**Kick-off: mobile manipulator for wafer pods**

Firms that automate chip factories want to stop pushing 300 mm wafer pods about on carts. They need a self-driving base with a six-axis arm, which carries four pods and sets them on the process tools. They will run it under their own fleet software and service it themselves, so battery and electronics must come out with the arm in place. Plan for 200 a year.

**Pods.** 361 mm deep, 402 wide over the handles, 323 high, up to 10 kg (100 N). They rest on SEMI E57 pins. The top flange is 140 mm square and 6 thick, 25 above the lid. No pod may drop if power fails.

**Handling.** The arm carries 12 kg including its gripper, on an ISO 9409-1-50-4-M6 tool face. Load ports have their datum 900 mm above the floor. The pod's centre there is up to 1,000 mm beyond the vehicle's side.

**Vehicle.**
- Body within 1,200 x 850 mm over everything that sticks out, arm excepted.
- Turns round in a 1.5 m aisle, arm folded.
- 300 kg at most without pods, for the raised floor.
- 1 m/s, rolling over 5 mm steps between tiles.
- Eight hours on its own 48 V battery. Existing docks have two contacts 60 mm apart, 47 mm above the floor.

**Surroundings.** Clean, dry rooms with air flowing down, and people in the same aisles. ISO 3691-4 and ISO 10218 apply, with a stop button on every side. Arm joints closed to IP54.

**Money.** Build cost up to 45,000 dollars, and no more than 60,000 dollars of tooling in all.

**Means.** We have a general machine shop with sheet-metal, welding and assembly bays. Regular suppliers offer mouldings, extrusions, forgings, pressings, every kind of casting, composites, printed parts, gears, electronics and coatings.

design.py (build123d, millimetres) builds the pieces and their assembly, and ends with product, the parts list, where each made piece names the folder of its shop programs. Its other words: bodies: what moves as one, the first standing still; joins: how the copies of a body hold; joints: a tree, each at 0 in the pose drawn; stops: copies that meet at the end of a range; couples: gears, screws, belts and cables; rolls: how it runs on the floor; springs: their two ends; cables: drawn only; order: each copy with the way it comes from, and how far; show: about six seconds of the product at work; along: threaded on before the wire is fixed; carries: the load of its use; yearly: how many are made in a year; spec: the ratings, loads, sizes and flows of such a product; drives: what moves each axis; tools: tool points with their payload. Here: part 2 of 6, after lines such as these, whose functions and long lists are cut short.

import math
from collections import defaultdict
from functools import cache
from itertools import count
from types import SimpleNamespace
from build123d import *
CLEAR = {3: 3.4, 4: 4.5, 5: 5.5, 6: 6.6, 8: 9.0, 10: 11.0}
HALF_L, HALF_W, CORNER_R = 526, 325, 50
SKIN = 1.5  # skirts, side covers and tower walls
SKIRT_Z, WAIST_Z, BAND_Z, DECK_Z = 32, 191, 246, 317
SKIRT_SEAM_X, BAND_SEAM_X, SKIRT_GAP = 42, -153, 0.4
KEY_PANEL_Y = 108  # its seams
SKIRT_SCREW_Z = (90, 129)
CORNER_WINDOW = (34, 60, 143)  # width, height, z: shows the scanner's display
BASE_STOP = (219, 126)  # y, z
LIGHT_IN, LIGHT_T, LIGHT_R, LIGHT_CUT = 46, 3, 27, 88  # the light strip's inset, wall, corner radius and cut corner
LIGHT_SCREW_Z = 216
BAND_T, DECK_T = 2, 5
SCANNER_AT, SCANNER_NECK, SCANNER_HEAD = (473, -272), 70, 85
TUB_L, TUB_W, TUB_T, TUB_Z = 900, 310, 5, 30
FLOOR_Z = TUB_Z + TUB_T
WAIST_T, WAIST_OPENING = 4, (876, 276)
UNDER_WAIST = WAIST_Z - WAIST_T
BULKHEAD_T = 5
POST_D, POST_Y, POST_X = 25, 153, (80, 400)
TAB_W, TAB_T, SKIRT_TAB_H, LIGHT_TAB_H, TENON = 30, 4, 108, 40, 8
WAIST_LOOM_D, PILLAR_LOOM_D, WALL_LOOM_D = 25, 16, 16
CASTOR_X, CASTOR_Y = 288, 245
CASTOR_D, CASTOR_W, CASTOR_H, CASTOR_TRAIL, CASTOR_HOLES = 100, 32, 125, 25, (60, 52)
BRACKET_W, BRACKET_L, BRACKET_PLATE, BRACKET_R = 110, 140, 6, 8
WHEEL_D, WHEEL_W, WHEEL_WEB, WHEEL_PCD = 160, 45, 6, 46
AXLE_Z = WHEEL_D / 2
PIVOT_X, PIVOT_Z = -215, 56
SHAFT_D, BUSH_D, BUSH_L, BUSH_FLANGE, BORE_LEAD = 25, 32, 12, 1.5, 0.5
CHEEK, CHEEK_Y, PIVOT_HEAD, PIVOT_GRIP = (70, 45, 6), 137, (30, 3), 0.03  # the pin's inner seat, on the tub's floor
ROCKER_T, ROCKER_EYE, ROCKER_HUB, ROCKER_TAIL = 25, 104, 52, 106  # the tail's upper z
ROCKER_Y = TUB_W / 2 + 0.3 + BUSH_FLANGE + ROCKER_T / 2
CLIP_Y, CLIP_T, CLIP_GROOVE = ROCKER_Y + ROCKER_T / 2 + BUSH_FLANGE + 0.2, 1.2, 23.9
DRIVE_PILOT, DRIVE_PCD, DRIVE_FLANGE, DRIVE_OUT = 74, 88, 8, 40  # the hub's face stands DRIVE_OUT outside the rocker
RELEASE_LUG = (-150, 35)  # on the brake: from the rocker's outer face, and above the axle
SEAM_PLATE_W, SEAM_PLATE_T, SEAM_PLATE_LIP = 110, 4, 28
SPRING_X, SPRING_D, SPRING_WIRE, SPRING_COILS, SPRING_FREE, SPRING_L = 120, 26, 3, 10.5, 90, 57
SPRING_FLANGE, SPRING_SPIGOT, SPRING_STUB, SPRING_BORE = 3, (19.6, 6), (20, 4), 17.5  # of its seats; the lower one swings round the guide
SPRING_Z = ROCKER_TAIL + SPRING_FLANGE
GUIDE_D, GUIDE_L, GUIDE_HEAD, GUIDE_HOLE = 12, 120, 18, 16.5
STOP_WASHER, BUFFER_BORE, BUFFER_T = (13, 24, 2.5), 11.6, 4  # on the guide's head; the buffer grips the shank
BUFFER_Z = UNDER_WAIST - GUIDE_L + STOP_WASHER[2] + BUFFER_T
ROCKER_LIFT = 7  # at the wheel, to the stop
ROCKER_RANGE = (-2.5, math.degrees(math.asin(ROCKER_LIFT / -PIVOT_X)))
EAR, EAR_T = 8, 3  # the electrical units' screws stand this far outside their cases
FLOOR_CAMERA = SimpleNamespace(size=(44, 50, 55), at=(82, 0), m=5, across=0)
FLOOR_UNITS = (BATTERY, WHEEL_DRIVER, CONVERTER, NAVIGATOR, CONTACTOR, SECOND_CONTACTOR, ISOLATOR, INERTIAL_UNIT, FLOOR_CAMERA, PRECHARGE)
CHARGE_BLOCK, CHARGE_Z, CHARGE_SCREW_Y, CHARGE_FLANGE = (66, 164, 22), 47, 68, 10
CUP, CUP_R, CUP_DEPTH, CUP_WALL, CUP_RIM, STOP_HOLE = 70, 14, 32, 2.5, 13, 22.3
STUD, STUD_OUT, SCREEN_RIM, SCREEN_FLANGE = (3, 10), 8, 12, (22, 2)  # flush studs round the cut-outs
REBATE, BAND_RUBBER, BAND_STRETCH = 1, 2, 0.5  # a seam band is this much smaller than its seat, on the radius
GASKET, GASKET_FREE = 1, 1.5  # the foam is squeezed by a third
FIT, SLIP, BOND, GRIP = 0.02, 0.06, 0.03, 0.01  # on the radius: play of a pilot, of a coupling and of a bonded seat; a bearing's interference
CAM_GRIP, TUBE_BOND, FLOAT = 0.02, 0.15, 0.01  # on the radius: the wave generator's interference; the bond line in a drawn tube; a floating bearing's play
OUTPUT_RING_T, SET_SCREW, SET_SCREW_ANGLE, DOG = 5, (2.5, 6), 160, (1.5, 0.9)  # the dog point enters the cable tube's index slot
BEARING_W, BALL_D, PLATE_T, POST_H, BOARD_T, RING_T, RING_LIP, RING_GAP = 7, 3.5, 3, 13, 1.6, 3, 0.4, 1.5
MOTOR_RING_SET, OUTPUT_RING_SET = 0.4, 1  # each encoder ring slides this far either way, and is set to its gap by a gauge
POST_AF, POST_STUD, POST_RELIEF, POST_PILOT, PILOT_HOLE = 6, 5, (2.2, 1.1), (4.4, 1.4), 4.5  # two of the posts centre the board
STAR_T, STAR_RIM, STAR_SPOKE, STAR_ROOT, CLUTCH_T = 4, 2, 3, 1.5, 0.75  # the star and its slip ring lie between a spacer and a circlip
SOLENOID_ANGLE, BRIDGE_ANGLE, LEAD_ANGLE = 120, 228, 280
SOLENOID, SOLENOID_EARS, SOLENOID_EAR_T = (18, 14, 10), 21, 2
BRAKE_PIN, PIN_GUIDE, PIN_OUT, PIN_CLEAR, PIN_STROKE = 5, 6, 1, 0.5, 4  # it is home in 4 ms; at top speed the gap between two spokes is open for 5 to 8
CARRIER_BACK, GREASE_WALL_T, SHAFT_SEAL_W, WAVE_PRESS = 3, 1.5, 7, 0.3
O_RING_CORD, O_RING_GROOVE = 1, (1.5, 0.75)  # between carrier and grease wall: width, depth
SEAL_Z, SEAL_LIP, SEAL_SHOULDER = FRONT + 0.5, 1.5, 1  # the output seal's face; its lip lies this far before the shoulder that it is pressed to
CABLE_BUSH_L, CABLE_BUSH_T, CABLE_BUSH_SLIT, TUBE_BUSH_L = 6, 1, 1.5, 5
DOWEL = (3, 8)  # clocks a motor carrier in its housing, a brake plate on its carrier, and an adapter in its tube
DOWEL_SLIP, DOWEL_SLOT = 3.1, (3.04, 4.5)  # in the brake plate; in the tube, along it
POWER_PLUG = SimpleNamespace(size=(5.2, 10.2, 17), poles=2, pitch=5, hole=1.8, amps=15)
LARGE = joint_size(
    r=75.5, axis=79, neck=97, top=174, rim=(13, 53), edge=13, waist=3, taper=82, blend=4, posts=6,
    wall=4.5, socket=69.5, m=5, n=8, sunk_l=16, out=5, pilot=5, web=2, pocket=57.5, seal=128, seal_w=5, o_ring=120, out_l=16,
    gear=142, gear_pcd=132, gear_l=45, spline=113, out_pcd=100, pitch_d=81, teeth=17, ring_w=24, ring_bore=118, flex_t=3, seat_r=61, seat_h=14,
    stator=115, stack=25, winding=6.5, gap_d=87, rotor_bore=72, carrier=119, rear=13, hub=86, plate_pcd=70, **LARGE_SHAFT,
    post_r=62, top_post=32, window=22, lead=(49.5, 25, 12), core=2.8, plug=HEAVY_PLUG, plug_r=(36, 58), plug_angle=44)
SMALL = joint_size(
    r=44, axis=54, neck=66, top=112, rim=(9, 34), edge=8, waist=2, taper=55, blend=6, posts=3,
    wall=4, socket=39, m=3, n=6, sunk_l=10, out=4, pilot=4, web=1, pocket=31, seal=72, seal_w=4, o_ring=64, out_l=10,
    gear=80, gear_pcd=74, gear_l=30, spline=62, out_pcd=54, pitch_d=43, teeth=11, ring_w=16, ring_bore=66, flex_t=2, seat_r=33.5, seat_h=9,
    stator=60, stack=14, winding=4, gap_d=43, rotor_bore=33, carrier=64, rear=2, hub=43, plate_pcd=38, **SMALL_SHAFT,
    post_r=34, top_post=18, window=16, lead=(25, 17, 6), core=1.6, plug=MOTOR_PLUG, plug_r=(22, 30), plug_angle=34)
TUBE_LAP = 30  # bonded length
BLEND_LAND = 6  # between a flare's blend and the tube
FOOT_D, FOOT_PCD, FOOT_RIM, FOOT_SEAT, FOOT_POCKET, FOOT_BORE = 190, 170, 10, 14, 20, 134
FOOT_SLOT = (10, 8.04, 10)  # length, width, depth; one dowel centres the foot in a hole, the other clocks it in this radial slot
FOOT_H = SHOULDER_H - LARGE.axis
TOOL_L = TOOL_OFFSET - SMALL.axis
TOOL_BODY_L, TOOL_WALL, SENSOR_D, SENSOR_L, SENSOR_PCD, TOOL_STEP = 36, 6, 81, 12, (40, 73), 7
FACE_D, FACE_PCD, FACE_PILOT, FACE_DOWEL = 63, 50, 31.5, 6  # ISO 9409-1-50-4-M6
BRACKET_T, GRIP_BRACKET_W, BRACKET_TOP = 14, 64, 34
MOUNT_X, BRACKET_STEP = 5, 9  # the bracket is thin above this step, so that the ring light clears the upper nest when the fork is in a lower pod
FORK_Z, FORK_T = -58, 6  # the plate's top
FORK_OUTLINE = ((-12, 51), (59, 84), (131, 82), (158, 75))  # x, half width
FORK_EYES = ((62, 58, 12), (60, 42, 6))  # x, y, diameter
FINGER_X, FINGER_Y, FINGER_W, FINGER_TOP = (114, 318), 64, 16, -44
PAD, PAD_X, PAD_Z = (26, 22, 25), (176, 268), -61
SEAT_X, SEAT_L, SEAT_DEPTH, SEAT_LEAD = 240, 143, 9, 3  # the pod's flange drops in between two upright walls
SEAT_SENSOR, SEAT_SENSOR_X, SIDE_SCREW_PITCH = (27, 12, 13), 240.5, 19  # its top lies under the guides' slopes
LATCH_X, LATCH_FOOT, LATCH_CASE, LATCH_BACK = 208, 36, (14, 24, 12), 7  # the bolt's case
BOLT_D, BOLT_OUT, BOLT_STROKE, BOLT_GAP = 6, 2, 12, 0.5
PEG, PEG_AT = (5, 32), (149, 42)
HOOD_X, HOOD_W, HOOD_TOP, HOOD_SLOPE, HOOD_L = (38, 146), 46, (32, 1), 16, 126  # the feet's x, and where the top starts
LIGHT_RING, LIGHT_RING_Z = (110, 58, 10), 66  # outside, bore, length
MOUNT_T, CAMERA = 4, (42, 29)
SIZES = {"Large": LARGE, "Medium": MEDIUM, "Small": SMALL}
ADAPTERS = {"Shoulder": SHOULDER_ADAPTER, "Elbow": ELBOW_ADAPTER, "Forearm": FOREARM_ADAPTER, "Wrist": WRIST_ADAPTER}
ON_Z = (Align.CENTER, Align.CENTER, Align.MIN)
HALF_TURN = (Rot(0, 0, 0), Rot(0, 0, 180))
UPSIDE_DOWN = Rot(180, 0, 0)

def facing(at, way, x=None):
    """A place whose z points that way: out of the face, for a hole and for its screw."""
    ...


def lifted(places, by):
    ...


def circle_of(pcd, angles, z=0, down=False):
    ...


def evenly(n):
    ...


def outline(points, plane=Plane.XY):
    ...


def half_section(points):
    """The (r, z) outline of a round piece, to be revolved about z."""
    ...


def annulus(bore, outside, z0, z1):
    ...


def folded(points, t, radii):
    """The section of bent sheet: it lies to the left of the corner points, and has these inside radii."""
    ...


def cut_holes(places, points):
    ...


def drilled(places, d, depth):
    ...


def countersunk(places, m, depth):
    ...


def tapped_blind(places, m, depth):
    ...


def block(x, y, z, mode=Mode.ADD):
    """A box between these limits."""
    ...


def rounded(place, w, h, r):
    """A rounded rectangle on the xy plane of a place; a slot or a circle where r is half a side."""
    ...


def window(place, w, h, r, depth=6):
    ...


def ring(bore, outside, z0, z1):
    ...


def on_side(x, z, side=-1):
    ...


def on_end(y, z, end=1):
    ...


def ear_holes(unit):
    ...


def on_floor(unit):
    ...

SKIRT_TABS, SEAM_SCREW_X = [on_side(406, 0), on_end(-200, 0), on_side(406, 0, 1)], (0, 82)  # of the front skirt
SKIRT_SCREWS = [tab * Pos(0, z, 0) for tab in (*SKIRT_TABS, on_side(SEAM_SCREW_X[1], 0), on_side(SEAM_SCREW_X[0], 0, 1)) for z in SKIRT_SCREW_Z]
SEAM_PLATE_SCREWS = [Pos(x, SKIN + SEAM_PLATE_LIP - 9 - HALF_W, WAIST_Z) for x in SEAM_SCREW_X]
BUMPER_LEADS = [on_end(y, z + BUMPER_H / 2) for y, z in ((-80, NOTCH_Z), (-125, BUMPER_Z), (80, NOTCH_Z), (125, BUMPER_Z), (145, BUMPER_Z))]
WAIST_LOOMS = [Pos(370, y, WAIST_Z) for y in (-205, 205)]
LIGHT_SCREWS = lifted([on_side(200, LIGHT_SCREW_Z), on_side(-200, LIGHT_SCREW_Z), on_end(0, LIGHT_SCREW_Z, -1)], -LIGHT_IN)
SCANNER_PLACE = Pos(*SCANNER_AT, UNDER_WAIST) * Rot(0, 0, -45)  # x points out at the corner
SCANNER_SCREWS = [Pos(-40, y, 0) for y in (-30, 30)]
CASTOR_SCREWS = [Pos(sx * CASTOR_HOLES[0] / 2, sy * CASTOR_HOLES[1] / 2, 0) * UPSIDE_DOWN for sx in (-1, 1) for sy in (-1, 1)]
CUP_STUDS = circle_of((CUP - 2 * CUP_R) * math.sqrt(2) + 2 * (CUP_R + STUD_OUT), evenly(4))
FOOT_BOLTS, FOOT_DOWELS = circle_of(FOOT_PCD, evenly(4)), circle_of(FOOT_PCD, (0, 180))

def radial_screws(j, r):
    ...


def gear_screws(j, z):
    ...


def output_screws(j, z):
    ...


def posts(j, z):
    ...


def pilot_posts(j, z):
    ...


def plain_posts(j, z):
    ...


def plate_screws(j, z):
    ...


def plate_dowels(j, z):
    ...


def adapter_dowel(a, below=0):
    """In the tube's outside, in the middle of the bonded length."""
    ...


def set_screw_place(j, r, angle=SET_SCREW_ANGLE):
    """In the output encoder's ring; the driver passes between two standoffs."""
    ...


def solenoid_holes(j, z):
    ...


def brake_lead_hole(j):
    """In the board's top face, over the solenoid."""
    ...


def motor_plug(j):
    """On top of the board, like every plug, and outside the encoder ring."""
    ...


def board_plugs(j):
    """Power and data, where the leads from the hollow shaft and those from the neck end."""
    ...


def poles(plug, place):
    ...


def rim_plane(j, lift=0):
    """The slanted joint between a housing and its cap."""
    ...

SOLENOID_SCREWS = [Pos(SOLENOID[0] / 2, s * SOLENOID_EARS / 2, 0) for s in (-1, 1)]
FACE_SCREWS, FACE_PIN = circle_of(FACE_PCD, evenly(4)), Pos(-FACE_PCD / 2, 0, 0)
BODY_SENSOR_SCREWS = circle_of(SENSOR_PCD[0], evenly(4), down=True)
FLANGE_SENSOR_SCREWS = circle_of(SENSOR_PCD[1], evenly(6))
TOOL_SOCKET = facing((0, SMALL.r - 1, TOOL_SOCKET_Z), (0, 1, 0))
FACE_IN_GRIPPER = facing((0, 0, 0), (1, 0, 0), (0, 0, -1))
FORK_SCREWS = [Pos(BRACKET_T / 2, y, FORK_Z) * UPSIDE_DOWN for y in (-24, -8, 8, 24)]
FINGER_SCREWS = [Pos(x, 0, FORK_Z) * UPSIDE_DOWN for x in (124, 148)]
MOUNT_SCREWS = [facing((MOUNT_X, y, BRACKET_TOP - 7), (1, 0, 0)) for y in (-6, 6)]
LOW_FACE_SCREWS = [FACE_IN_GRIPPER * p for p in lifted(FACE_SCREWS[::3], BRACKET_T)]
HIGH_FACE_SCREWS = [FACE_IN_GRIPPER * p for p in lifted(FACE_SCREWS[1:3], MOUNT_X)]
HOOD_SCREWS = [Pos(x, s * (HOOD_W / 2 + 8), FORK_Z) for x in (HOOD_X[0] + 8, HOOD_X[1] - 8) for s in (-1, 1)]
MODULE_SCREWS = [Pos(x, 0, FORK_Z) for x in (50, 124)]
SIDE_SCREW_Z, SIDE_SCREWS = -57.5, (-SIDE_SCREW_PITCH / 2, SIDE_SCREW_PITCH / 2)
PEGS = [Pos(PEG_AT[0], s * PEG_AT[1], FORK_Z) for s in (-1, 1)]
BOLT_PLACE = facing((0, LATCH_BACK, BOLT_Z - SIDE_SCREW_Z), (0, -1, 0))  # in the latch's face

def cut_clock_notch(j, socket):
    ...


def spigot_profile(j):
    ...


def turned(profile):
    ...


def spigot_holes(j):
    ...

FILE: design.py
def star_spacer_profile(j):
    """Between the rear bearing's inner ring and the brake star."""
    r, length = j.journal / 2, j.star_z - j.plate_z
    return [(r + 2, 0), (r + 2, length)], [(r + BOND, 0), (r + BOND, length)]


def make_star_spacer(size):
    with BuildPart() as spacer:
        revolve(turned(star_spacer_profile(SIZES[size])), Axis.Z)
    return spacer.part


def cable_tube_profile(j):
    (z0, z1), r, seat = j.tube_z, j.tube / 2, (j.tube - 1) / 2 - FLOAT
    step = j.encoder_z - OUTPUT_RING_SET
    return [(r - 0.3, z0), (r, z0 + 0.3), (r, step), (seat, step), (seat, z1 - 0.3), (seat - 0.3, z1)], [(j.tube_bore / 2, z0), (j.tube_bore / 2, z1)]


def make_cable_tube(size):
    j = SIZES[size]
    with BuildPart() as tube:
        revolve(turned(cable_tube_profile(j)), Axis.Z)
        window(set_screw_place(j, (j.tube - 1) / 2, 0), DOG[0] + 2 * OUTPUT_RING_SET, DOG[0], DOG[0] / 2, 2)
    return tube.part


def make_cable_bush(size):
    """Lines a mouth of the cable tube, where the leads twist and bend. It is slit, and goes round them after their plugs have passed."""
    j = SIZES[size]
    r, flange, t = j.tube_bore / 2 - TUBE_BOND, j.tube / 2 - 0.6, CABLE_BUSH_T
    with BuildPart() as bush:
        revolve(half_section([(r - t, -CABLE_BUSH_L), (r - 0.3, -CABLE_BUSH_L), (r, 0.3 - CABLE_BUSH_L), (r, 0), (flange, 0), (flange, t), (r - t / 2, t), (r - t, t / 2)]), Axis.Z)
        block((-j.tube, 0), (-CABLE_BUSH_SLIT / 2, CABLE_BUSH_SLIT / 2), (-CABLE_BUSH_L, t), Mode.SUBTRACT)
    return bush.part


def make_brake_star(size):
    """Light, since the pin stops it dead; the spokes' square flanks don't cam the pin out."""
    j = SIZES[size]
    hub = j.star_bore / 2 + STAR_RIM
    with BuildPart() as star:
        with BuildSketch() as shape:
            Circle(hub)
            with PolarLocations(0, 3, 60):
                Rectangle(j.star / 2, STAR_SPOKE, align=(Align.MIN, Align.CENTER))
            Circle(j.star / 2, mode=Mode.INTERSECT)
            fillet([v for v in shape.vertices() if math.hypot(v.X, v.Y) < hub + 0.1], STAR_ROOT)
            Circle(j.star_bore / 2, mode=Mode.SUBTRACT)
        extrude(amount=STAR_T)
    return star.part


def cable_notches(j):
    """Where the neck's leads and the motor's rise past the brake plate and the board; open, so that no plug is threaded."""
    return [rounded(Pos(j.plate_r, 0, 0), 19, 15, 3), rounded(Rot(0, 0, LEAD_ANGLE) * Pos(j.plate_r, 0, 0), 2 * (j.plate_r - j.lead[0] + 1) + j.lead[2], 7, 3)]


def make_brake_plate(size):
    """It also holds the rear bearing's outer ring against the carrier's lip."""
    j = SIZES[size]
    with BuildPart() as plate:
        Cylinder(j.plate_r, PLATE_T, align=ON_Z)
        Hole(j.bearing / 2 - 2)
        extrude(cable_notches(j), amount=PLATE_T, mode=Mode.SUBTRACT)
        drilled(plate_screws(j, PLATE_T), CLEAR[3], PLATE_T)
        drilled(plate_dowels(j, PLATE_T), DOWEL_SLIP, PLATE_T)
        drilled(posts(j, PLATE_T) + solenoid_holes(j, PLATE_T), 3, PLATE_T)
    return plate.part


def make_board_post():
    (relief, width), (pilot, height) = POST_RELIEF, POST_PILOT
    with BuildPart() as post:
        with BuildSketch():
            RegularPolygon(POST_AF / 2, 6, major_radius=False)
        extrude(amount=POST_H)
        revolve(half_section([(0, -POST_STUD), (1.1, -POST_STUD), (1.5, 0.4 - POST_STUD), (1.5, -width), (relief / 2, -width), (relief / 2, 0), (0, 0)]), Axis.Z)
        revolve(half_section([(0, POST_H), (pilot / 2, POST_H), (pilot / 2, POST_H + height - 0.3), (pilot / 2 - 0.3, POST_H + height), (0, POST_H + height)]), Axis.Z)
        tapped_blind([Pos(0, 0, POST_H + height)], 3, 7)
    return post.part


def make_driver_board(size):
    j = SIZES[size]
    with BuildPart() as board:
        Cylinder(j.plate_r, BOARD_T, align=ON_Z)
        Hole(j.tube / 2 + 1)
        extrude(cable_notches(j), amount=BOARD_T, mode=Mode.SUBTRACT)
        drilled(plain_posts(j, BOARD_T), 3.2, BOARD_T)
        drilled(pilot_posts(j, BOARD_T), PILOT_HOLE, BOARD_T)
        drilled(lifted([brake_lead_hole(j)], -j.board_z), 6, BOARD_T)  # the brake's plug passes
        for plug, place in ((j.plug, motor_plug(j)), *((POWER_PLUG, power) for power, _ in board_plugs(j))):
            drilled(lifted(poles(plug, place), -j.board_z), plug.hole, BOARD_T)
    return board.part


def adapter_profile(a):
    j, (d, wall) = a.joint, a.tube
    stub, end = d / 2 - wall - TUBE_BOND, a.flare + TUBE_LAP
    cone = [(j.r, a.collar), (d / 2, a.flare - BLEND_LAND * bool(a.blend))]
    outside = [*spigot_profile(j), (j.r, 0), *dict.fromkeys([*cone, (d / 2, a.flare)]), (stub, a.flare), (stub, end - 1), (stub - 1, end)]
    bore = min(d / 2 - wall - 3, j.pocket - 1)
    inside = [(j.pocket, -j.spigot), (j.pocket, 0), (bore, a.flare - 3), (bore, end)]
    return outside, inside


def make_adapter(name):
    a = ADAPTERS[name]
    with BuildPart() as adapter:
        revolve(turned(adapter_profile(a)), Axis.Z)
        if a.blend:
            fillet(adapter.edges().filter_by(GeomType.CIRCLE).filter_by_position(Axis.Z, a.collar, a.flare - BLEND_LAND), a.blend)
        spigot_holes(a.joint)
        drilled([adapter_dowel(a)], DOWEL[0], a.tube[0] / 4)
    return adapter.part


def tube_dowels(a, length):
    """Both lie on one line, which sets the link's two joints parallel; a is the adapter at the tube's start."""
    return [Pos(0, 0, z - a.flare) * adapter_dowel(a) for z in (0, length - TUBE_LAP)]


def make_arm_tube(a, length):
    d, wall = a.tube
    with BuildPart() as tube:
        revolve(annulus(d - 2 * wall, d, 0, length), Axis.Z)
        for place in tube_dowels(a, length):
            window(place, DOWEL_SLOT[1], DOWEL_SLOT[0], DOWEL_SLOT[0] / 2, wall + 1)
    return tube.part


def foot_profile():
    j, neck = LARGE, FOOT_H - LARGE.spigot
    outside = [(FOOT_D / 2, 0), (FOOT_D / 2, FOOT_RIM), (j.r, neck - 6), (j.r, neck), (j.r - REBATE, neck), (j.r - REBATE, FOOT_H)]
    return outside, [(FOOT_BORE / 2, 0), (FOOT_BORE / 2, neck - 1), (j.socket, neck - 1), (j.socket, FOOT_H - 0.5), (j.socket + 0.5, FOOT_H)]


def foot_slot():
    length, width, _ = FOOT_SLOT
    return rounded(FOOT_DOWELS[1], length, width, width / 2)


def make_foot():
    with BuildPart() as foot:
        revolve(turned(foot_profile()), Axis.Z)
        for bolt in FOOT_BOLTS:
            extrude(rounded(bolt * Pos(11, 0, FOOT_SEAT), FOOT_POCKET + 20, FOOT_POCKET, FOOT_POCKET / 2), amount=FOOT_H, mode=Mode.SUBTRACT)
        drilled(lifted(FOOT_BOLTS, FOOT_SEAT), CLEAR[8], FOOT_SEAT)
        cut_holes(FOOT_DOWELS[:1], [(0, 0), (4, 0), (4, 10), (3.9, 10), (3.9, 11), (0, 13.3)])
        extrude(foot_slot(), amount=FOOT_SLOT[2], mode=Mode.SUBTRACT)
        countersunk([Pos(0, 0, FOOT_H) * p for p in radial_screws(LARGE, LARGE.r - REBATE)], LARGE.m, 7)
        cut_clock_notch(LARGE, Pos(0, 0, FOOT_H))
    return foot.part


def tool_body_profile():
    """z runs from its socket's face toward the tool."""
    j, floor = SMALL, TOOL_BODY_L - TOOL_WALL
    outside = [(j.r - REBATE, 0), (j.r - REBATE, j.spigot), (j.r, j.spigot), (j.r, TOOL_BODY_L - 0.5), (j.r - 0.5, TOOL_BODY_L)]
    return outside, [(j.socket + 0.5, 0), (j.socket, 0.5), (j.socket, j.spigot + 1), (j.socket - 2, j.spigot + 1), (j.socket - 2, floor), (10, floor), (10, TOOL_BODY_L)]


def make_tool_body():
    with BuildPart() as body:
        revolve(turned(tool_body_profile()), Axis.Z)
        drilled([Pos(0, 0, TOOL_BODY_L - TOOL_WALL) * p for p in BODY_SENSOR_SCREWS], CLEAR[5], TOOL_WALL)
        countersunk([UPSIDE_DOWN * p for p in radial_screws(SMALL, SMALL.r - REBATE)], SMALL.m, 5)
        cut_clock_notch(SMALL, UPSIDE_DOWN)
        drilled(lifted([TOOL_SOCKET], 1), 8, 8)
    return body.part


def tool_flange_profile():
    r, back, web, step = SMALL.r, TOOL_BODY_L + 0.5, TOOL_BODY_L + SENSOR_L, TOOL_L - TOOL_STEP
    outside = [(r, back), (r, step - 1), (r - 1, step), (FACE_D / 2, step), (FACE_D / 2, TOOL_L - 0.5), (FACE_D / 2 - 0.5, TOOL_L)]
    rear = [(SENSOR_D / 2 + 0.6, back), (SENSOR_D / 2 + 0.6, web - 3.5), (SENSOR_D / 2 + FIT, web - 2.5), (SENSOR_D / 2 + FIT, web), (0, web)]
    return outside, rear + [(0, TOOL_L - 6), (FACE_PILOT / 2, TOOL_L - 6), (FACE_PILOT / 2, TOOL_L - 0.5), (FACE_PILOT / 2 + 0.5, TOOL_L)]


def make_tool_flange():
    web = TOOL_L - TOOL_BODY_L - SENSOR_L
    with BuildPart() as flange:
        revolve(turned(tool_flange_profile()), Axis.Z)
        drilled(lifted(FACE_SCREWS, TOOL_L), 6, web)
        cut_holes(lifted([FACE_PIN], TOOL_L), [(0, 0), (3, 0), (3, -7), (2.9, -7), (2.9, -8), (0, -9.7)])
        countersunk(lifted(FLANGE_SENSOR_SCREWS, TOOL_L - TOOL_STEP), 3, web)
    return flange.part


# ---------------------------------------------------------------- arm: bought pieces
def make_circular_spline(size):
    j = SIZES[size]
    with BuildPart() as spline:
        revolve(half_section([(j.pitch_d / 2 + 0.1, j.out), (j.spline / 2 - 0.4, j.out), (j.spline / 2, j.out + 0.4), (j.spline / 2, j.out + j.teeth), (j.pitch_d / 2 + 0.1, j.out + j.teeth)]), Axis.Z)
        drilled(output_screws(j, j.out), j.m, 2.2 * j.m)
    return spline.part


def roller_race(j, mode):
    """The square track of the crossed rollers."""
    r, z, s = j.ring_bore / 2 - 0.1, j.ring_z + j.ring_w / 2, (j.gear_pcd - j.ring_bore - CLEAR[j.m]) / 2 - 1
    revolve(half_section([(r - s, z), (r, z - s), (r + s, z), (r, z + s)]), Axis.Z, mode=mode)


def make_output_bearing_inner(size):
    j = SIZES[size]
    with BuildPart() as inner:
        revolve(annulus(j.pitch_d + 5, j.ring_bore - 0.2, j.out + j.teeth, j.flex_z - 1), Axis.Z)
        roller_race(j, Mode.ADD)
    return inner.part


def make_output_bearing_outer(size):
    j = SIZES[size]
    with BuildPart() as outer:
        revolve(annulus(j.ring_bore - 0.1, j.gear, j.ring_z, j.flex_z), Axis.Z)
        r, z, s = j.ring_bore / 2 - 0.1, j.ring_z + j.ring_w / 2, (j.gear_pcd - j.ring_bore - CLEAR[j.m]) / 2 - 0.95
        revolve(half_section([(r - s, z), (r, z - s), (r + s, z), (r, z + s)]), Axis.Z, mode=Mode.SUBTRACT)
        drilled(gear_screws(j, j.ring_z), CLEAR[j.m], j.ring_w)
    return outer.part


def make_flexspline(size):
    j = SIZES[size]
    r, brim = j.pitch_d / 2, j.ring_bore / 2
    with BuildPart() as hat:
        revolve(half_section([(r - 0.9, j.out + 1), (r, j.out + 1), (r, j.flex_z + 0.5), (brim, j.flex_z + 0.5), (brim, j.flex_z), (j.gear / 2, j.flex_z), (j.gear / 2, j.wall_z),
                              (brim, j.wall_z), (brim, j.flex_z + 1.3), (r - 0.9, j.flex_z + 1.3)]), Axis.Z)
        drilled(gear_screws(j, j.flex_z), CLEAR[j.m], j.flex_t)
    return hat.part


def make_wave_generator(size):
    j = SIZES[size]
    with BuildPart() as cam:
        with BuildSketch(Plane.XY.offset(j.cam_z[0])):
            Ellipse(j.pitch_d / 2 - 1, j.pitch_d / 2 - 1 - j.pitch_d / 100)
            Circle(j.journal / 2 + 1.5, mode=Mode.SUBTRACT)
        extrude(amount=j.cam_z[1] - j.cam_z[0])
    return cam.part


def make_stator(size):
    j = SIZES[size]
    with BuildPart() as stator:
        revolve(annulus(j.gap_d, j.stator, j.stack_z, j.stack_z + j.stack), Axis.Z)
        revolve(annulus(j.gap_d + 2, j.stator - 4.4, j.stack_z - j.winding, j.stack_z + j.stack + j.winding), Axis.Z)  # potted end windings
    return stator.part


def make_rotor(size):
    j = SIZES[size]
    return ring(j.rotor_bore, j.gap_d - 1.2, j.stack_z, j.stack_z + j.stack)


def ball_track(j, d, mode):
    with Locations((0, 0, BEARING_W / 2)):
        Torus((j.journal + j.bearing) / 4, d / 2, mode=mode)


def make_bearing_inner(size):  # balls and cage are one ring with it
    j = SIZES[size]
    with BuildPart() as inner:
        revolve(annulus(j.journal, (j.journal + j.bearing) / 2 - 0.1, 0, BEARING_W), Axis.Z)
        ball_track(j, BALL_D, Mode.ADD)
    return inner.part


def make_bearing_outer(size):
    j = SIZES[size]
    with BuildPart() as outer:
        revolve(annulus((j.journal + j.bearing) / 2, j.bearing, 0, BEARING_W), Axis.Z)
        ball_track(j, BALL_D + 0.06, Mode.SUBTRACT)
    return outer.part


def make_lip_seal(size):
    j = SIZES[size]
    r, lip, back, lip_z = j.seal_bore / 2, j.seal / 2, SEAL_Z + 1.2, j.seal_floor - SEAL_LIP
    with BuildPart() as seal:
        revolve(half_section([(r, SEAL_Z), (r, j.seal_floor), (r - 1.5, j.seal_floor), (r - 1.5, back), (lip + 1.8, back), (lip + 1.5, lip_z + 0.8), (lip + 0.6, lip_z + 0.8),
                              (lip, lip_z), (lip + 0.5, SEAL_Z)]), Axis.Z)
    return seal.part


def make_o_ring(size):
    with BuildPart() as o_ring:
        Torus((SIZES[size].o_ring + O_RING_CORD) / 2, O_RING_CORD / 2)
    return o_ring.part


def make_shaft_seal(size):
    """Its open side faces the grease."""
    (lip, r), w = (d / 2 for d in SIZES[size].shaft_seal), SHAFT_SEAL_W
    with BuildPart() as seal:
        revolve(half_section([(r, 0), (r, w), (lip + 0.8, w), (lip, 2), (lip, 1.5), (lip + 1.8, 1), (lip + 2, w - 1.5), (r - 1.5, w - 1.5), (r - 1.5, 0)]), Axis.Z)
    return seal.part


def make_wave_washer(size):
    """Three waves, drawn a little higher than the room that they press in."""
    j = SIZES[size]
    t, wave = j.wave[0], (j.wave[1] + WAVE_PRESS - j.wave[0]) / 2
    turns = [math.radians(a) for a in range(0, 360, 10)]
    rim = lambda d: Edge.make_spline([(d / 2 * math.cos(a), d / 2 * math.sin(a), wave + wave * math.cos(3 * a)) for a in turns], periodic=True)
    with BuildPart() as washer:
        extrude(Face.make_surface_from_curves(rim(j.bearing - 5.6), rim(j.bearing - 0.4)), amount=t, dir=(0, 0, 1))
    return washer.part


def make_tube_bush(size):
    j = SIZES[size]
    return ring(j.tube + 2 * BOND, j.tube_bush, 0, TUBE_BUSH_L)


def make_clutch_ring(size):
    """A split, corrugated strip that is squeezed between the shaft and the star."""
    j = SIZES[size]
    with BuildPart() as clutch:
        revolve(annulus(j.journal - 0.04, j.star_bore + 0.04, 0, STAR_T), Axis.Z, 354)
    return clutch.part


def make_motor_encoder_ring(size):
    """It is bonded on at its gauged height under the posts' shoulders; its hub's lip shuts the tube bush in."""
    j = SIZES[size]
    r, bore, lip, back = j.magnet / 2, j.journal / 2 + BOND, j.shaft_bore / 2, RING_LIP - RING_T
    with BuildPart() as encoder:
        revolve(half_section([(bore, back), (r, back), (r, RING_LIP), (lip, RING_LIP), (lip, 0), (bore, 0)]), Axis.Z)
    return encoder.part


def ring_set_screw(j):
    return Pos(0, 0, -j.encoder_z) * set_screw_place(j, j.magnet / 2)


def make_output_encoder_ring(size):
    j = SIZES[size]
    with BuildPart() as encoder:
        revolve(annulus(j.tube - 1, j.magnet, 0, OUTPUT_RING_T), Axis.Z)
        drilled([ring_set_screw(j)], SET_SCREW[0], j.magnet / 2)
    return encoder.part


def make_plug(plug):  # the solder pins are left out
    with BuildPart() as pair:
        Box(*plug.size, align=ON_Z)
        chamfer(pair.edges().filter_by(Axis.Z).group_by(Axis.Y)[-1], plug.size[0] / 4)  # its key
    return pair.part


def make_brake_solenoid():
    length, width, height = SOLENOID
    with BuildPart() as frame:
        block((0, length), (-width / 2, width / 2), (0, height))
        extrude(rounded(Pos(length / 2, 0, 0), 7, SOLENOID_EARS + 7, 3.5), amount=SOLENOID_EAR_T)
        drilled(lifted(SOLENOID_SCREWS, SOLENOID_EAR_T), CLEAR[3], SOLENOID_EAR_T)
        drilled([facing((0, 0, height / 2), (-1, 0, 0))], BRAKE_PIN + 0.1, PIN_GUIDE)
        drilled([facing((PIN_GUIDE, 0, height / 2), (-1, 0, 0))], BRAKE_PIN + 1.1, length - PIN_GUIDE - 1)
    return frame.part


def make_brake_pin():
    """Drawn pulled back, as it is while the joint has power."""
    with BuildPart() as pin:
        with Locations(facing((-PIN_OUT, 0, SOLENOID[2] / 2), (1, 0, 0))):
            Cylinder(BRAKE_PIN / 2, PIN_OUT + PIN_GUIDE + PIN_STROKE, align=ON_Z)
        with Locations(facing((PIN_GUIDE + PIN_STROKE, 0, SOLENOID[2] / 2), (1, 0, 0))):
            Cylinder(BRAKE_PIN / 2 + 0.5, SOLENOID[0] - PIN_GUIDE - PIN_STROKE - 1, align=ON_Z)
    return pin.part


def make_cap_gasket(size):
    j = SIZES[size]
    with BuildPart() as gasket:
        revolve(annulus(2 * (j.r - j.wall) + 1, 2 * j.r - 0.4, j.top - j.rim[1] - 5, j.top), Axis.Z)
        split(bisect_by=rim_plane(j, GASKET_FREE - GASKET), keep=Keep.BOTTOM)
        split(bisect_by=rim_plane(j, -GASKET), keep=Keep.TOP)
    return gasket.part


def make_standoff(length):
    with BuildPart() as standoff:
        with BuildSketch():
            RegularPolygon(2.75, 6, major_radius=False, rotation=30)
        extrude(amount=length)
        Cylinder(1.5, 6, align=(Align.CENTER, Align.CENTER, Align.MAX))
        drilled([Pos(0, 0, length)], 3, 7)
    return standoff.part


def make_force_sensor():
    with BuildPart() as sensor:
        revolve(half_section([(8, 0), (27, 0), (27, 1), (SENSOR_D / 2, 1), (SENSOR_D / 2, SENSOR_L), (31, SENSOR_L), (31, SENSOR_L - 1), (8, SENSOR_L - 1)]), Axis.Z)
        drilled(BODY_SENSOR_SCREWS, 5, 8)
        drilled(lifted(FLANGE_SENSOR_SCREWS, SENSOR_L), 3, 9)
    return sensor.part


def make_tool_socket():
    with BuildPart() as socket:
        revolve(half_section([(0, -7), (4, -7), (4, 1), (5.5, 1), (5.5, 4), (4, 4), (4, 10), (2.8, 10), (2.8, 4), (0, 4)]), Axis.Z)
    return socket.part

# ---------------------------------------------------------------- gripper
def make_gripper_bracket():
    with BuildPart() as bracket:
        with BuildSketch(Plane.YZ) as plate:
            with Locations((0, (BRACKET_TOP + FORK_Z) / 2)):
                Rectangle(GRIP_BRACKET_W, BRACKET_TOP - FORK_Z)
            fillet(plate.vertices().group_by(Axis.Y)[-1], 16)
        extrude(amount=BRACKET_T)
        with Locations(FACE_IN_GRIPPER * UPSIDE_DOWN):
            add(Solid.revolve(half_section([(0, 0), (FACE_PILOT / 2 - FIT, 0), (FACE_PILOT / 2 - FIT, 3.5), (FACE_PILOT / 2 - FIT - 0.5, 4), (0, 4)]), 360, Axis.Z))
        block((MOUNT_X, BRACKET_T), (-GRIP_BRACKET_W, GRIP_BRACKET_W), (BRACKET_STEP, BRACKET_TOP), Mode.SUBTRACT)
        drilled(LOW_FACE_SCREWS, CLEAR[6], BRACKET_T)
        drilled(LOW_FACE_SCREWS, 11, 7)
        countersunk(HIGH_FACE_SCREWS, 6, MOUNT_X)
        drilled([FACE_IN_GRIPPER * FACE_PIN * Pos(0, 0, BRACKET_T)], FACE_DOWEL, BRACKET_T)
        tapped_blind(FORK_SCREWS, 5, 12)
        drilled(MOUNT_SCREWS, 3, MOUNT_X)
    return bracket.part


def make_fork_plate():
    with BuildPart() as plate:
        with BuildSketch(Plane.XY.offset(FORK_Z)) as shape:
            Polygon(*[(x, -y) for x, y in FORK_OUTLINE], *FORK_OUTLINE[::-1], align=None)
            fillet(shape.vertices(), 5)
            for x, y, d in FORK_EYES:
                with Locations((x, -y), (x, y)):
                    Circle(d / 2, mode=Mode.SUBTRACT)
        extrude(amount=-FORK_T)
        countersunk(lifted(FORK_SCREWS + [Pos(0, s * FINGER_Y, 0) * p for s in (-1, 1) for p in FINGER_SCREWS], FORK_T), 5, FORK_T)
        drilled(HOOD_SCREWS + MODULE_SCREWS, 3, FORK_T)
        drilled(PEGS, PEG[0], FORK_T)
    return plate.part


def in_finger(xs):
    return [facing((x, FINGER_W / 2, SIDE_SCREW_Z), (0, 1, 0)) for x in xs]


FINGER_LEADS = in_finger((LATCH_X, SEAT_SENSOR_X))
FINGER_SIDE_SCREWS = in_finger([x + s for x in PAD_X for s in (-6, 6)] + [x + s for x in (LATCH_X, SEAT_SENSOR_X) for s in SIDE_SCREWS])


def finger_side(seat_r=0):
    """A heel that lies on the fork plate, and the seat between two upright walls with lead-ins; seat_r is left in its corners by the first cut."""
    (x0, x1), heel, low, floor = FINGER_X, FORK_OUTLINE[-1][0] + 2, FORK_Z - FORK_T, FINGER_TOP - SEAT_DEPTH
    far, near = ([(x + s * SEAT_LEAD, FINGER_TOP), (x, FINGER_TOP - SEAT_LEAD), (x, floor)] for s in (1, -1) for x in [SEAT_X + s * SEAT_L / 2])
    with BuildSketch(Plane.XZ, mode=Mode.PRIVATE) as side:
        Polygon((x0, FORK_Z), (heel, FORK_Z), (heel + FORK_T, low), (x1, low), (x1, FINGER_TOP - 2), (x1 - 2, FINGER_TOP), *far, *near[::-1], (x0, FINGER_TOP), align=None)
        fillet(side.vertices().sort_by_distance((heel, FORK_Z))[0], 4)  # the cutter's corner
        if seat_r:
            fillet([side.vertices().sort_by_distance(wall[-1])[0] for wall in (far, near)], seat_r)
    return side.sketch.face()


def make_finger():
    with BuildPart() as finger:
        extrude(finger_side(), amount=FINGER_W / 2, both=True)
        drilled(FINGER_SIDE_SCREWS, 3, FINGER_W)
        drilled(FINGER_LEADS, 3.5, FINGER_W)
        drilled(FINGER_SCREWS, 5, FINGER_TOP - FORK_Z)
    return finger.part


def flange_guide_outline():
    """Across the finger: it stands above it, and slopes to centre the pod's flange."""
    _, w, h = PAD
    return [(0, 0), (w, 0), (w, h), (7, h), (0, h - 11)]


def make_flange_guide():
    with BuildPart() as guide:
        extrude(outline(flange_guide_outline(), Plane.YZ), amount=PAD[0] / 2, both=True)
        drilled([facing((x, PAD[1], SIDE_SCREW_Z - PAD_Z), (0, 1, 0)) for x in (-6, 6)], CLEAR[3], PAD[1])
    return guide.part


def make_gripper_hood():
    half, foot, knee = HOOD_W / 2, HOOD_W / 2 + 14, FORK_Z + 2 * SKIN
    ridge = Pos(HOOD_TOP[0], 0, HOOD_TOP[1]) * Rot(0, HOOD_SLOPE, 0)
    with BuildPart() as hood:
        extrude(ridge * (Plane.YZ * folded([(half, -80), (half, 0), (-half, 0), (-half, -80)], SKIN, [SKIN] * 2)), amount=HOOD_L, dir=Plane(ridge).x_dir)
        split(bisect_by=Plane.XY.offset(knee), keep=Keep.TOP)
        extrude(Plane.YZ.offset(HOOD_X[0]) * folded([(half - SKIN, knee + 1), (half - SKIN, FORK_Z), (foot, FORK_Z)], SKIN, [SKIN]), amount=HOOD_X[1] - HOOD_X[0], dir=(1, 0, 0))
        mirror(about=Plane.XZ)
        drilled(lifted(HOOD_SCREWS, SKIN), CLEAR[3], SKIN)
    return hood.part


RING_SCREWS = [facing((MOUNT_X, y, LIGHT_RING_Z + z), (-1, 0, 0)) for y, z in ((-42, -14), (42, -14))]
CAMERA_SCREWS = [facing((MOUNT_X + MOUNT_T, y, LIGHT_RING_Z - 18), (1, 0, 0)) for y in (-9, 9)]


def make_camera_mount():
    low, z = BRACKET_TOP - 13, LIGHT_RING_Z
    with BuildPart() as mount:
        with BuildSketch(Plane.YZ.offset(MOUNT_X)) as shape:
            Polygon((-13, low + 6), (-11, low), (11, low), (13, low + 6), (49, z - 22), (49, z - 6), (14, z - 6), (9, z - 12), (-9, z - 12), (-14, z - 6), (-49, z - 6), (-49, z - 22), align=None)
            fillet(shape.vertices(), 2)
        extrude(amount=MOUNT_T)
        drilled(lifted(MOUNT_SCREWS, MOUNT_T), CLEAR[3], MOUNT_T)
        drilled(RING_SCREWS + CAMERA_SCREWS, CLEAR[3], MOUNT_T)
    return mount.part


def make_ring_light():
    outside, bore, length = LIGHT_RING
    with BuildPart() as light:
        with Locations(facing((MOUNT_X + MOUNT_T + length / 2, 0, LIGHT_RING_Z), (1, 0, 0))):
            Cylinder(outside / 2, length)
            Cylinder(bore / 2, length, mode=Mode.SUBTRACT)
        fillet(light.edges().filter_by(GeomType.CIRCLE), 2)
        drilled(lifted(RING_SCREWS, -MOUNT_T), 3, 7)
        block((MOUNT_X, MOUNT_X + MOUNT_T + 2), (-12, 12), (BRACKET_TOP - 12, BRACKET_TOP - 2), Mode.SUBTRACT)  # clears the mount's screws
    return light.part


def make_camera():
    length, side = CAMERA
    with BuildPart() as camera:
        block((MOUNT_X - length, MOUNT_X), (-side / 2, side / 2), (LIGHT_RING_Z - side / 2 - 4, LIGHT_RING_Z + side / 2 - 4))
        fillet(camera.edges().filter_by(Axis.X), 2)
        block((MOUNT_X - 12, MOUNT_X), (-side / 2, side / 2), (LIGHT_RING_Z - 23, LIGHT_RING_Z - 10))  # foot
        with Locations(facing((MOUNT_X, 0, LIGHT_RING_Z - 1), (1, 0, 0))):
            Cylinder(10, 16, align=ON_Z)  # lens
        drilled(lifted(CAMERA_SCREWS, -MOUNT_T), 3, 7)
    return camera.part


def make_seat_sensor():
    length, width, height = SEAT_SENSOR
    with BuildPart() as sensor:
        extrude(rounded(Pos(0, 0, PAD_Z + height / 2 - SIDE_SCREW_Z) * Plane.XZ.location, length, height, 2), amount=-width)
        drilled([facing((0, 0, FINGER_TOP - SEAT_DEPTH + 1.5 - SIDE_SCREW_Z), (0, -1, 0))], 2.5, 1)  # its eye sees only a flange that is seated
        drilled([facing((x, width, 0), (0, 1, 0)) for x in SIDE_SCREWS], CLEAR[3], width)
    return sensor.part


def make_pod_latch():
    (_, foot, height), (width, length, depth) = SEAT_SENSOR, LATCH_CASE
    with BuildPart() as latch:
        extrude(rounded(Pos(0, 0, PAD_Z + height / 2 - SIDE_SCREW_Z) * Plane.XZ.location, LATCH_FOOT, height, 2), amount=-foot)
        extrude(rounded(Pos(BOLT_PLACE.position) * Plane.XZ.location, width, depth, 2), amount=-length)
        drilled([BOLT_PLACE], BOLT_D + 0.1, length - 1)
        drilled([facing((x, foot, 0), (0, 1, 0)) for x in SIDE_SCREWS], CLEAR[3], foot)
    return latch.part


def make_pod_latch_bolt():
    """Drawn pulled back, as it is while the empty fork has power."""
    with BuildPart() as bolt:
        with Locations(BOLT_PLACE * Pos(0, 0, BOLT_OUT)):
            Cylinder(BOLT_D / 2, BOLT_OUT + LATCH_CASE[1] - 1, align=(Align.CENTER, Align.CENTER, Align.MAX))
        chamfer(bolt.edges().sort_by(Axis.Y)[0], 0.5)
    return bolt.part


def make_gripper_module():
    (x0, x1) = (p.position.X for p in MODULE_SCREWS)
    with BuildPart() as module:
        block((x0 + 6, x1 - 6), (-17, 17), (FORK_Z, FORK_Z + 26))
        block((x0 - 5, x1 + 5), (-8, 8), (FORK_Z, FORK_Z + EAR_T))
        drilled(lifted(MODULE_SCREWS, EAR_T), CLEAR[3], EAR_T)
    return module.part


# ---------------------------------------------------------------- chassis: one weldment
def make_tub():
    half = TUB_W / 2
    with BuildPart() as tub:
        extrude(Plane.YZ * folded([(-half, UNDER_WAIST), (-half, TUB_Z), (half, TUB_Z), (half, UNDER_WAIST)], TUB_T, [TUB_T] * 2), amount=TUB_L / 2, both=True)
        for side in (-1, 1):  # the motors' arches run through the bends
            window(facing((0, side * half, 0), (0, side, 0), (1, 0, 0)), 84, 2 * (AXLE_Z + 46), 12, 40)
            drilled([facing((PIVOT_X, side * half, PIVOT_Z), (0, side, 0))], SHAFT_D, TUB_T)
        drilled([on_floor(FLOOR_CAMERA)], 32, TUB_T)
        for unit in FLOOR_UNITS:
            drilled([on_floor(unit) * p for p in lifted(ear_holes(unit), -EAR_T)], unit.m, TUB_T)
    return tub.part


def make_bulkhead():
    with BuildPart() as bulkhead:
        with BuildSketch() as shape:
            with Locations((0, (FLOOR_Z + UNDER_WAIST) / 2)):
                Rectangle(TUB_W - 2 * TUB_T, UNDER_WAIST - FLOOR_Z)
            fillet(shape.vertices().group_by(Axis.Y)[0], TUB_T)
            with Locations((0, 120)):
                SlotOverall(200, 60, mode=Mode.SUBTRACT)  # cables and air
        extrude(amount=-BULKHEAD_T)
        drilled([Pos(y, CHARGE_Z, 0) for y in (-CHARGE_SCREW_Y, CHARGE_SCREW_Y)], 5, BULKHEAD_T)
    return bulkhead.part


def make_castor_bracket():
    """Its origin is the castor's; the tub is toward -y."""
    half, height = BRACKET_W / 2, UNDER_WAIST - CASTOR_H
    with BuildPart() as bracket:
        extrude(Plane.XZ.offset(CASTOR_Y - TUB_W / 2) * folded([(-half, height), (-half, 0), (half, 0), (half, height)], BRACKET_PLATE, [BRACKET_R] * 2), amount=BRACKET_L, dir=(0, 1, 0))
        drilled(CASTOR_SCREWS, 6, BRACKET_PLATE)
    return bracket.part


def make_waist_plate():
    with BuildPart() as plate:
        with BuildSketch(Plane.XY.offset(UNDER_WAIST)):
            RectangleRounded(2 * (HALF_L - SKIN), 2 * (HALF_W - SKIN), CORNER_R - SKIN)
            RectangleRounded(*WAIST_OPENING, 10, mode=Mode.SUBTRACT)
        extrude(amount=WAIST_T)
        for turn in HALF_TURN:
            window(turn * SCANNER_PLACE * Pos(30, 0, 0), SCANNER_NECK + 62, SCANNER_NECK + 2, SCANNER_NECK / 2 + 1)
            countersunk([turn * SCANNER_PLACE * p for p in lifted(SCANNER_SCREWS, WAIST_T)], 3, WAIST_T)
            countersunk([turn * p for p in SEAM_PLATE_SCREWS], 4, WAIST_T)
            for screw in lifted(LIGHT_SCREWS, -LIGHT_T - TAB_T / 2):  # the light tabs' tenons
                window(turn * screw * Pos(0, WAIST_Z - LIGHT_SCREW_Z, 0) * Rot(-90, 0, 0), TENON + 0.4, TAB_T + 0.4, 0.4)
            drilled([turn * p for p in WAIST_LOOMS], WAIST_LOOM_D, WAIST_T)  # cables to the skirt and the scanners
        drilled([Pos(SPRING_X, s * ROCKER_Y, WAIST_Z) for s in (-1, 1)], 10.2, WAIST_T)  # close, to leave a seat for the guide's shoulder
    return plate.part


def deck_post_profile():
    height, r = DECK_Z - DECK_T - WAIST_Z, POST_D / 2
    return [(r, 0), (r, height - 0.5), (r - 0.5, height)], [(0, 0), (0, height)]


def make_deck_post():
    with BuildPart() as post:
        revolve(turned(deck_post_profile()), Axis.Z)
        tapped_blind([Pos(0, 0, DECK_Z - DECK_T - WAIST_Z)], 8, 18)
    return post.part


def make_skirt_tab():
    with BuildPart() as tab:
        block((-TAB_W / 2, TAB_W / 2), (UNDER_WAIST - SKIRT_TAB_H, UNDER_WAIST), (-TAB_T, 0))
        fillet(tab.edges().filter_by(Axis.Z).group_by(Axis.Y)[0], 5)
        drilled([Pos(0, z, 0) for z in SKIRT_SCREW_Z], 4, TAB_T)
    return tab.part


def make_seam_plate():
    """It backs the skirts' seam, and comes off to let the drive wheel out."""
    y, x0 = SKIN - HALF_W, (sum(SEAM_SCREW_X) - SEAM_PLATE_W) / 2
    with BuildPart() as plate:
        extrude(Plane.YZ.offset(x0) * folded([(y + SEAM_PLATE_LIP, UNDER_WAIST), (y, UNDER_WAIST), (y, UNDER_WAIST - SKIRT_TAB_H)], SEAM_PLATE_T, [SEAM_PLATE_T]), amount=SEAM_PLATE_W, dir=(1, 0, 0))
        drilled(lifted(SEAM_PLATE_SCREWS, -WAIST_T) + lifted([on_side(x, z) for x in SEAM_SCREW_X for z in SKIRT_SCREW_Z], -SKIN), 4, SEAM_PLATE_T)
    return plate.part


def make_light_tab():
    foot = WAIST_Z - LIGHT_SCREW_Z
    with BuildPart() as tab:
        block((-TAB_W / 2, TAB_W / 2), (foot, foot + LIGHT_TAB_H), (-TAB_T, 0))
        block((-TENON / 2, TENON / 2), (foot - WAIST_T + 1, foot), (-TAB_T, 0))
        fillet(tab.edges().filter_by(Axis.Z).group_by(Axis.Y)[-1], 5)
        drilled([Pos()], 3, TAB_T)
    return tab.part


def make_pivot_cheek():
    """Its origin is on the pin's axis; it is welded in on a mandrel through the tub's hole."""
    width, height, t = CHEEK
    with BuildPart() as cheek:
        block((-width / 2, width / 2), (FLOOR_Z - PIVOT_Z, FLOOR_Z - PIVOT_Z + height), (0, t))
        fillet(cheek.edges().filter_by(Axis.Z).group_by(Axis.Y)[-1], 20)
        drilled([Pos(0, 0, t)], SHAFT_D, t)
    return cheek.part


def make_rocker_stop():
    with BuildPart() as stop:
        block((TUB_W / 2, TUB_W / 2 + ROCKER_T), (AXLE_Z + ROCKER_EYE / 2 + ROCKER_LIFT, UNDER_WAIST), (-TUB_T / 2, TUB_T / 2))
    return stop.part


# ---------------------------------------------------------------- running gear
DRIVE_SCREWS, WHEEL_SCREWS = circle_of(DRIVE_PCD, evenly(6)), circle_of(WHEEL_PCD, evenly(6))
ROCKER_PIVOT = Pos(PIVOT_X, PIVOT_Z - AXLE_Z, 0)
ROCKER_BORES = ((Pos(), DRIVE_PILOT + 2 * FIT), (ROCKER_PIVOT, BUSH_D))
ROCKER_SEAT = facing((SPRING_X, ROCKER_TAIL - AXLE_Z, 0), (0, 1, 0))


def under_tail(x):
    """The tail's underside slopes, so that it lands flat on the buffer."""
    droop = math.radians(-ROCKER_RANGE[0])
    return x, PIVOT_Z - AXLE_Z + (BUFFER_Z - PIVOT_Z) / math.cos(droop) + (x - PIVOT_X) * math.tan(droop)


def make_rocker():
    """Flat on its xy plane, with the wheel's axle at the origin and y up."""
    end, high, pivot = SPRING_X + 16, ROCKER_TAIL - AXLE_Z, ROCKER_PIVOT.position
    with BuildPart() as rocker:
        with BuildSketch() as shape:
            Circle(ROCKER_EYE / 2)
            with Locations(pivot):
                Circle(ROCKER_HUB / 2)
            with Locations(pivot / 2):
                Rectangle(pivot.length, 44, rotation=math.degrees(math.atan(pivot.Y / pivot.X)))
            Polygon(under_tail(0), under_tail(end), (end, high), (0, high), align=None)
            fillet([v for v in shape.edges().filter_by(GeomType.LINE).vertices() if v.X < SPRING_X], 12)
        extrude(amount=ROCKER_T / 2, both=True)
        for place, d in ROCKER_BORES:
            half = [(d / 2, ROCKER_T / 2 - BORE_LEAD), (d / 2 + BORE_LEAD, ROCKER_T / 2), (0, ROCKER_T / 2)]
            cut_holes([place], [(r, -z) for r, z in half[::-1]] + half)
        drilled(lifted(DRIVE_SCREWS, ROCKER_T / 2), 6, ROCKER_T)
        drilled([ROCKER_SEAT], GUIDE_HOLE, high)
        drilled([ROCKER_SEAT], SPRING_STUB[0], SPRING_STUB[1] + 0.5)
    return rocker.part


def pivot_pin_profile():
    """z is the distance from the vehicle's middle: head, shank that is pressed into cheek and tub, journal."""
    head, shank, r, start, end = PIVOT_HEAD[0] / 2, SHAFT_D / 2 + PIVOT_GRIP, SHAFT_D / 2 - FIT, CHEEK_Y - PIVOT_HEAD[1], CLIP_Y + 5
    return [(head, start), (head, CHEEK_Y), (shank, CHEEK_Y), (shank, TUB_W / 2 - 0.5), (r, TUB_W / 2), (r, end - 1), (r - 1, end)], [(0, start), (0, end)]


def make_pivot_pin():
    with BuildPart() as pin:
        revolve(turned(pivot_pin_profile()), Axis.Z)
        revolve(annulus(CLIP_GROOVE, SHAFT_D + 1, CLIP_Y, CLIP_Y + CLIP_T + 0.1), Axis.Z, mode=Mode.SUBTRACT)
    return pin.part


def make_rocker_bush():
    with BuildPart() as bush:
        revolve(annulus(SHAFT_D + 0.02, BUSH_D, -BUSH_L, 0), Axis.Z)
        revolve(annulus(SHAFT_D + 0.02, BUSH_D + 7, 0, BUSH_FLANGE), Axis.Z)
    return bush.part


def make_circlip(groove, t, lug):
    r = groove / 2
    with BuildPart() as clip:
        with BuildSketch():
            with Locations((-0.13 * lug, 0)):
                Circle(r + 0.55 * lug)
            with PolarLocations(r + lug / 2, 2, -math.degrees(lug / (r + lug / 2)), 4 * math.degrees(lug / (r + lug / 2))):
                Circle(0.48 * lug)
                Circle(1, mode=Mode.SUBTRACT)  # for the pliers
            Circle(r, mode=Mode.SUBTRACT)
            Rectangle(groove, 0.8 * lug, align=(Align.MIN, Align.CENTER), mode=Mode.SUBTRACT)
        extrude(amount=t)
    return clip.part


def make_rocker_spring():
    return ring(SPRING_D - 2 * SPRING_WIRE, SPRING_D, 0, SPRING_L)


def spigot_in_spring():
    r, length = SPRING_SPIGOT[0] / 2, SPRING_SPIGOT[1]
    return [(SPRING_D / 2, 0), (r, 0), (r, length - 0.5), (r - 0.5, length)]


def lower_seat_profile():
    """z runs from the spring's end into its coils. The stub is pressed into the rocker."""
    stub, end = SPRING_STUB[0] / 2 + PIVOT_GRIP, -SPRING_FLANGE - SPRING_STUB[1]
    outside = [(stub - 0.4, end), (stub, end + 0.8), (stub, -SPRING_FLANGE), (SPRING_D / 2, -SPRING_FLANGE), *spigot_in_spring()]
    return outside, [(SPRING_BORE / 2, end), (SPRING_BORE / 2, SPRING_SPIGOT[1])]


def upper_seat_profile():
    """It is centred by the guide, and lies against the waist plate."""
    bore, end = GUIDE_D / 2 + 0.1, SPRING_Z + SPRING_L - UNDER_WAIST
    return [(SPRING_D / 2, end), *spigot_in_spring()], [(bore, end), (bore, SPRING_SPIGOT[1] - 1), (bore + 1, SPRING_SPIGOT[1])]


def make_spring_seat(profile):
    with BuildPart() as seat:
        revolve(turned(profile), Axis.Z)
    return seat.part


def make_stop_washer():
    bore, outside, t = STOP_WASHER
    return ring(bore, outside, 0, t)


def make_droop_buffer():
    return ring(BUFFER_BORE, STOP_WASHER[1], -BUFFER_T, 0)


def make_spring_guide():
    """A shoulder screw; a washer and a buffer on its head stop the rocker's droop."""
    with BuildPart() as guide:
        revolve(half_section([(0, 9), (GUIDE_HEAD / 2, 9), (GUIDE_HEAD / 2, 0), (GUIDE_D / 2, 0), (GUIDE_D / 2, -GUIDE_L), (5, -GUIDE_L), (5, -GUIDE_L - 16), (0, -GUIDE_L - 16)]), Axis.Z)
        hex_socket(9, 6, 5)
    return guide.part


def make_wheel_drive():
    """z runs outward from the rocker's outer face: brake and encoder, motor, pilot, flange, planetary gear."""
    with BuildPart() as drive:
        revolve(half_section([(0, -172), (26, -172), (28, -170), (28, -125), (0, -125)]), Axis.Z)
        extrude(rounded(Pos(0, 0, -125), 60, 60, 16), amount=125 - ROCKER_T - 4)
        revolve(half_section([(0, -ROCKER_T - 4), (DRIVE_PILOT / 2 - 1, -ROCKER_T - 4), (DRIVE_PILOT / 2, -ROCKER_T - 3), (DRIVE_PILOT / 2, 0), (50, 0), (50, DRIVE_FLANGE), (36, DRIVE_FLANGE),
                              (36, DRIVE_OUT - 8), (20.1, DRIVE_OUT - 8), (20.1, 5), (0, 5)]), Axis.Z)
        drilled(lifted(DRIVE_SCREWS, DRIVE_FLANGE), CLEAR[6], DRIVE_FLANGE)
        with Locations(facing((0, 0, RELEASE_LUG[0]), (0, 1, 0))):
            Cylinder(6, RELEASE_LUG[1], align=ON_Z)  # the brake's hand release takes its cable here
    return drive.part


def make_wheel_hub():
    with BuildPart() as hub:
        revolve(half_section([(0, 5.2), (20, 5.2), (20, DRIVE_OUT - 7.8), (30, DRIVE_OUT - 7.8), (30, DRIVE_OUT), (14, DRIVE_OUT), (14, DRIVE_OUT + 4), (13.5, DRIVE_OUT + 4.5), (0, DRIVE_OUT + 4.5)]), Axis.Z)
        drilled(lifted(WHEEL_SCREWS, DRIVE_OUT), 6, 7.8)
    return hub.part


def make_drive_wheel():
    inner, outer, r = 4, 4 + WHEEL_W, WHEEL_D / 2
    with BuildPart() as wheel:
        revolve(half_section([(14 + FIT, DRIVE_OUT), (60, DRIVE_OUT), (60, inner), (r, inner), (r, outer), (60, outer), (58, DRIVE_OUT + WHEEL_WEB), (14 + FIT, DRIVE_OUT + WHEEL_WEB)]), Axis.Z)
        fillet(wheel.edges().filter_by(GeomType.CIRCLE).group_by(SortBy.RADIUS)[-1], 5)
        drilled(lifted(WHEEL_SCREWS, DRIVE_OUT + WHEEL_WEB), CLEAR[6], WHEEL_WEB)
    return wheel.part


CASTOR_AXLE = (-CASTOR_TRAIL, 0, CASTOR_D / 2 - CASTOR_H)


def make_castor_plate():
    with BuildPart() as plate:
        extrude(rounded(Pos(), 77, 68, 6), amount=-3)
        revolve(half_section([(0, -3), (23, -3), (23, -8), (5, -8), (5, -15.2), (9, -15.2), (9, -17), (0, -17)]), Axis.Z)  # race and king pin
        drilled(lifted(CASTOR_SCREWS, 3), CLEAR[6], 3)
    return plate.part


def make_castor_fork():
    half = CASTOR_W / 2 + 1
    with BuildPart() as fork:
        with BuildSketch(Plane.XZ):
            with Locations((CASTOR_AXLE[0], CASTOR_AXLE[2])):
                Circle(10)
            with Locations((0, -16)):
                Rectangle(46, 8)
            make_hull()
        extrude(amount=half + 3, both=True)
        block((-CASTOR_D, CASTOR_D), (-half, half), (-CASTOR_H, -15), Mode.SUBTRACT)
        revolve(annulus(10.2, 50, -12, -8.1), Axis.Z)
        drilled([Pos()], 10.2, 16)
        with Locations(facing(CASTOR_AXLE, (0, 1, 0))):
            Cylinder(4, 2 * half + 8)
    return fork.part


def make_castor_wheel():
    with BuildPart() as wheel:
        with Locations(facing(CASTOR_AXLE, (0, 1, 0))):
            Cylinder(CASTOR_D / 2, CASTOR_W)
        fillet(wheel.edges().filter_by(GeomType.CIRCLE), 4)
        with Locations(facing(CASTOR_AXLE, (0, 1, 0))):
            Cylinder(9, CASTOR_W + 1.6)
            Cylinder(4.05, CASTOR_W + 2, mode=Mode.SUBTRACT)
    return wheel.part


# ---------------------------------------------------------------- outside of the base
def wrap_round(start, end, t):
    """Sheet from the -y side, round the +x end, to the +y side."""
    return folded([(start, -HALF_W), (HALF_L, -HALF_W), (HALF_L, HALF_W), (end, HALF_W)], t, [CORNER_R - t] * 2)


def skirt_sheet(side):
    """From the key panel's seam, round a corner, to the seam in this side."""
    points = [(HALF_L, side * (KEY_PANEL_Y + SKIRT_GAP)), (HALF_L, side * HALF_W), (SKIRT_GAP - side * SKIRT_SEAM_X, side * HALF_W)]
    extrude(Plane.XY.offset(SKIRT_Z) * folded(points[::side], SKIN, [CORNER_R - SKIN]), amount=WAIST_Z - SKIRT_Z, dir=(0, 0, 1))
    drilled(SKIRT_SCREWS, CLEAR[4], SKIN)
    drilled(BUMPER_LEADS, 6, SKIN)


def cup_window(place):
    window(place, CUP, CUP, CUP_R)
    drilled([place * p for p in CUP_STUDS], STUD[0], SKIN)


def make_short_skirt():
    width, height, z = CORNER_WINDOW
    corner = Pos(HALF_L - CORNER_R, CORNER_R - HALF_W, z) * Rot(0, 0, -45) * facing((0, 0, 0), (1, 0, 0), (0, 1, 0))
    with BuildPart() as skirt:
        skirt_sheet(-1)
        loft([rounded(corner * Pos(0, 0, r), w := width * r / (CORNER_R - 3), height, w / 2) for r in (CORNER_R - 7, CORNER_R + 2)], ruled=True, mode=Mode.SUBTRACT)
    return skirt.part


def make_long_skirt():
    with BuildPart() as skirt:
        skirt_sheet(1)
        cup_window(on_end(*BASE_STOP))
    return skirt.part
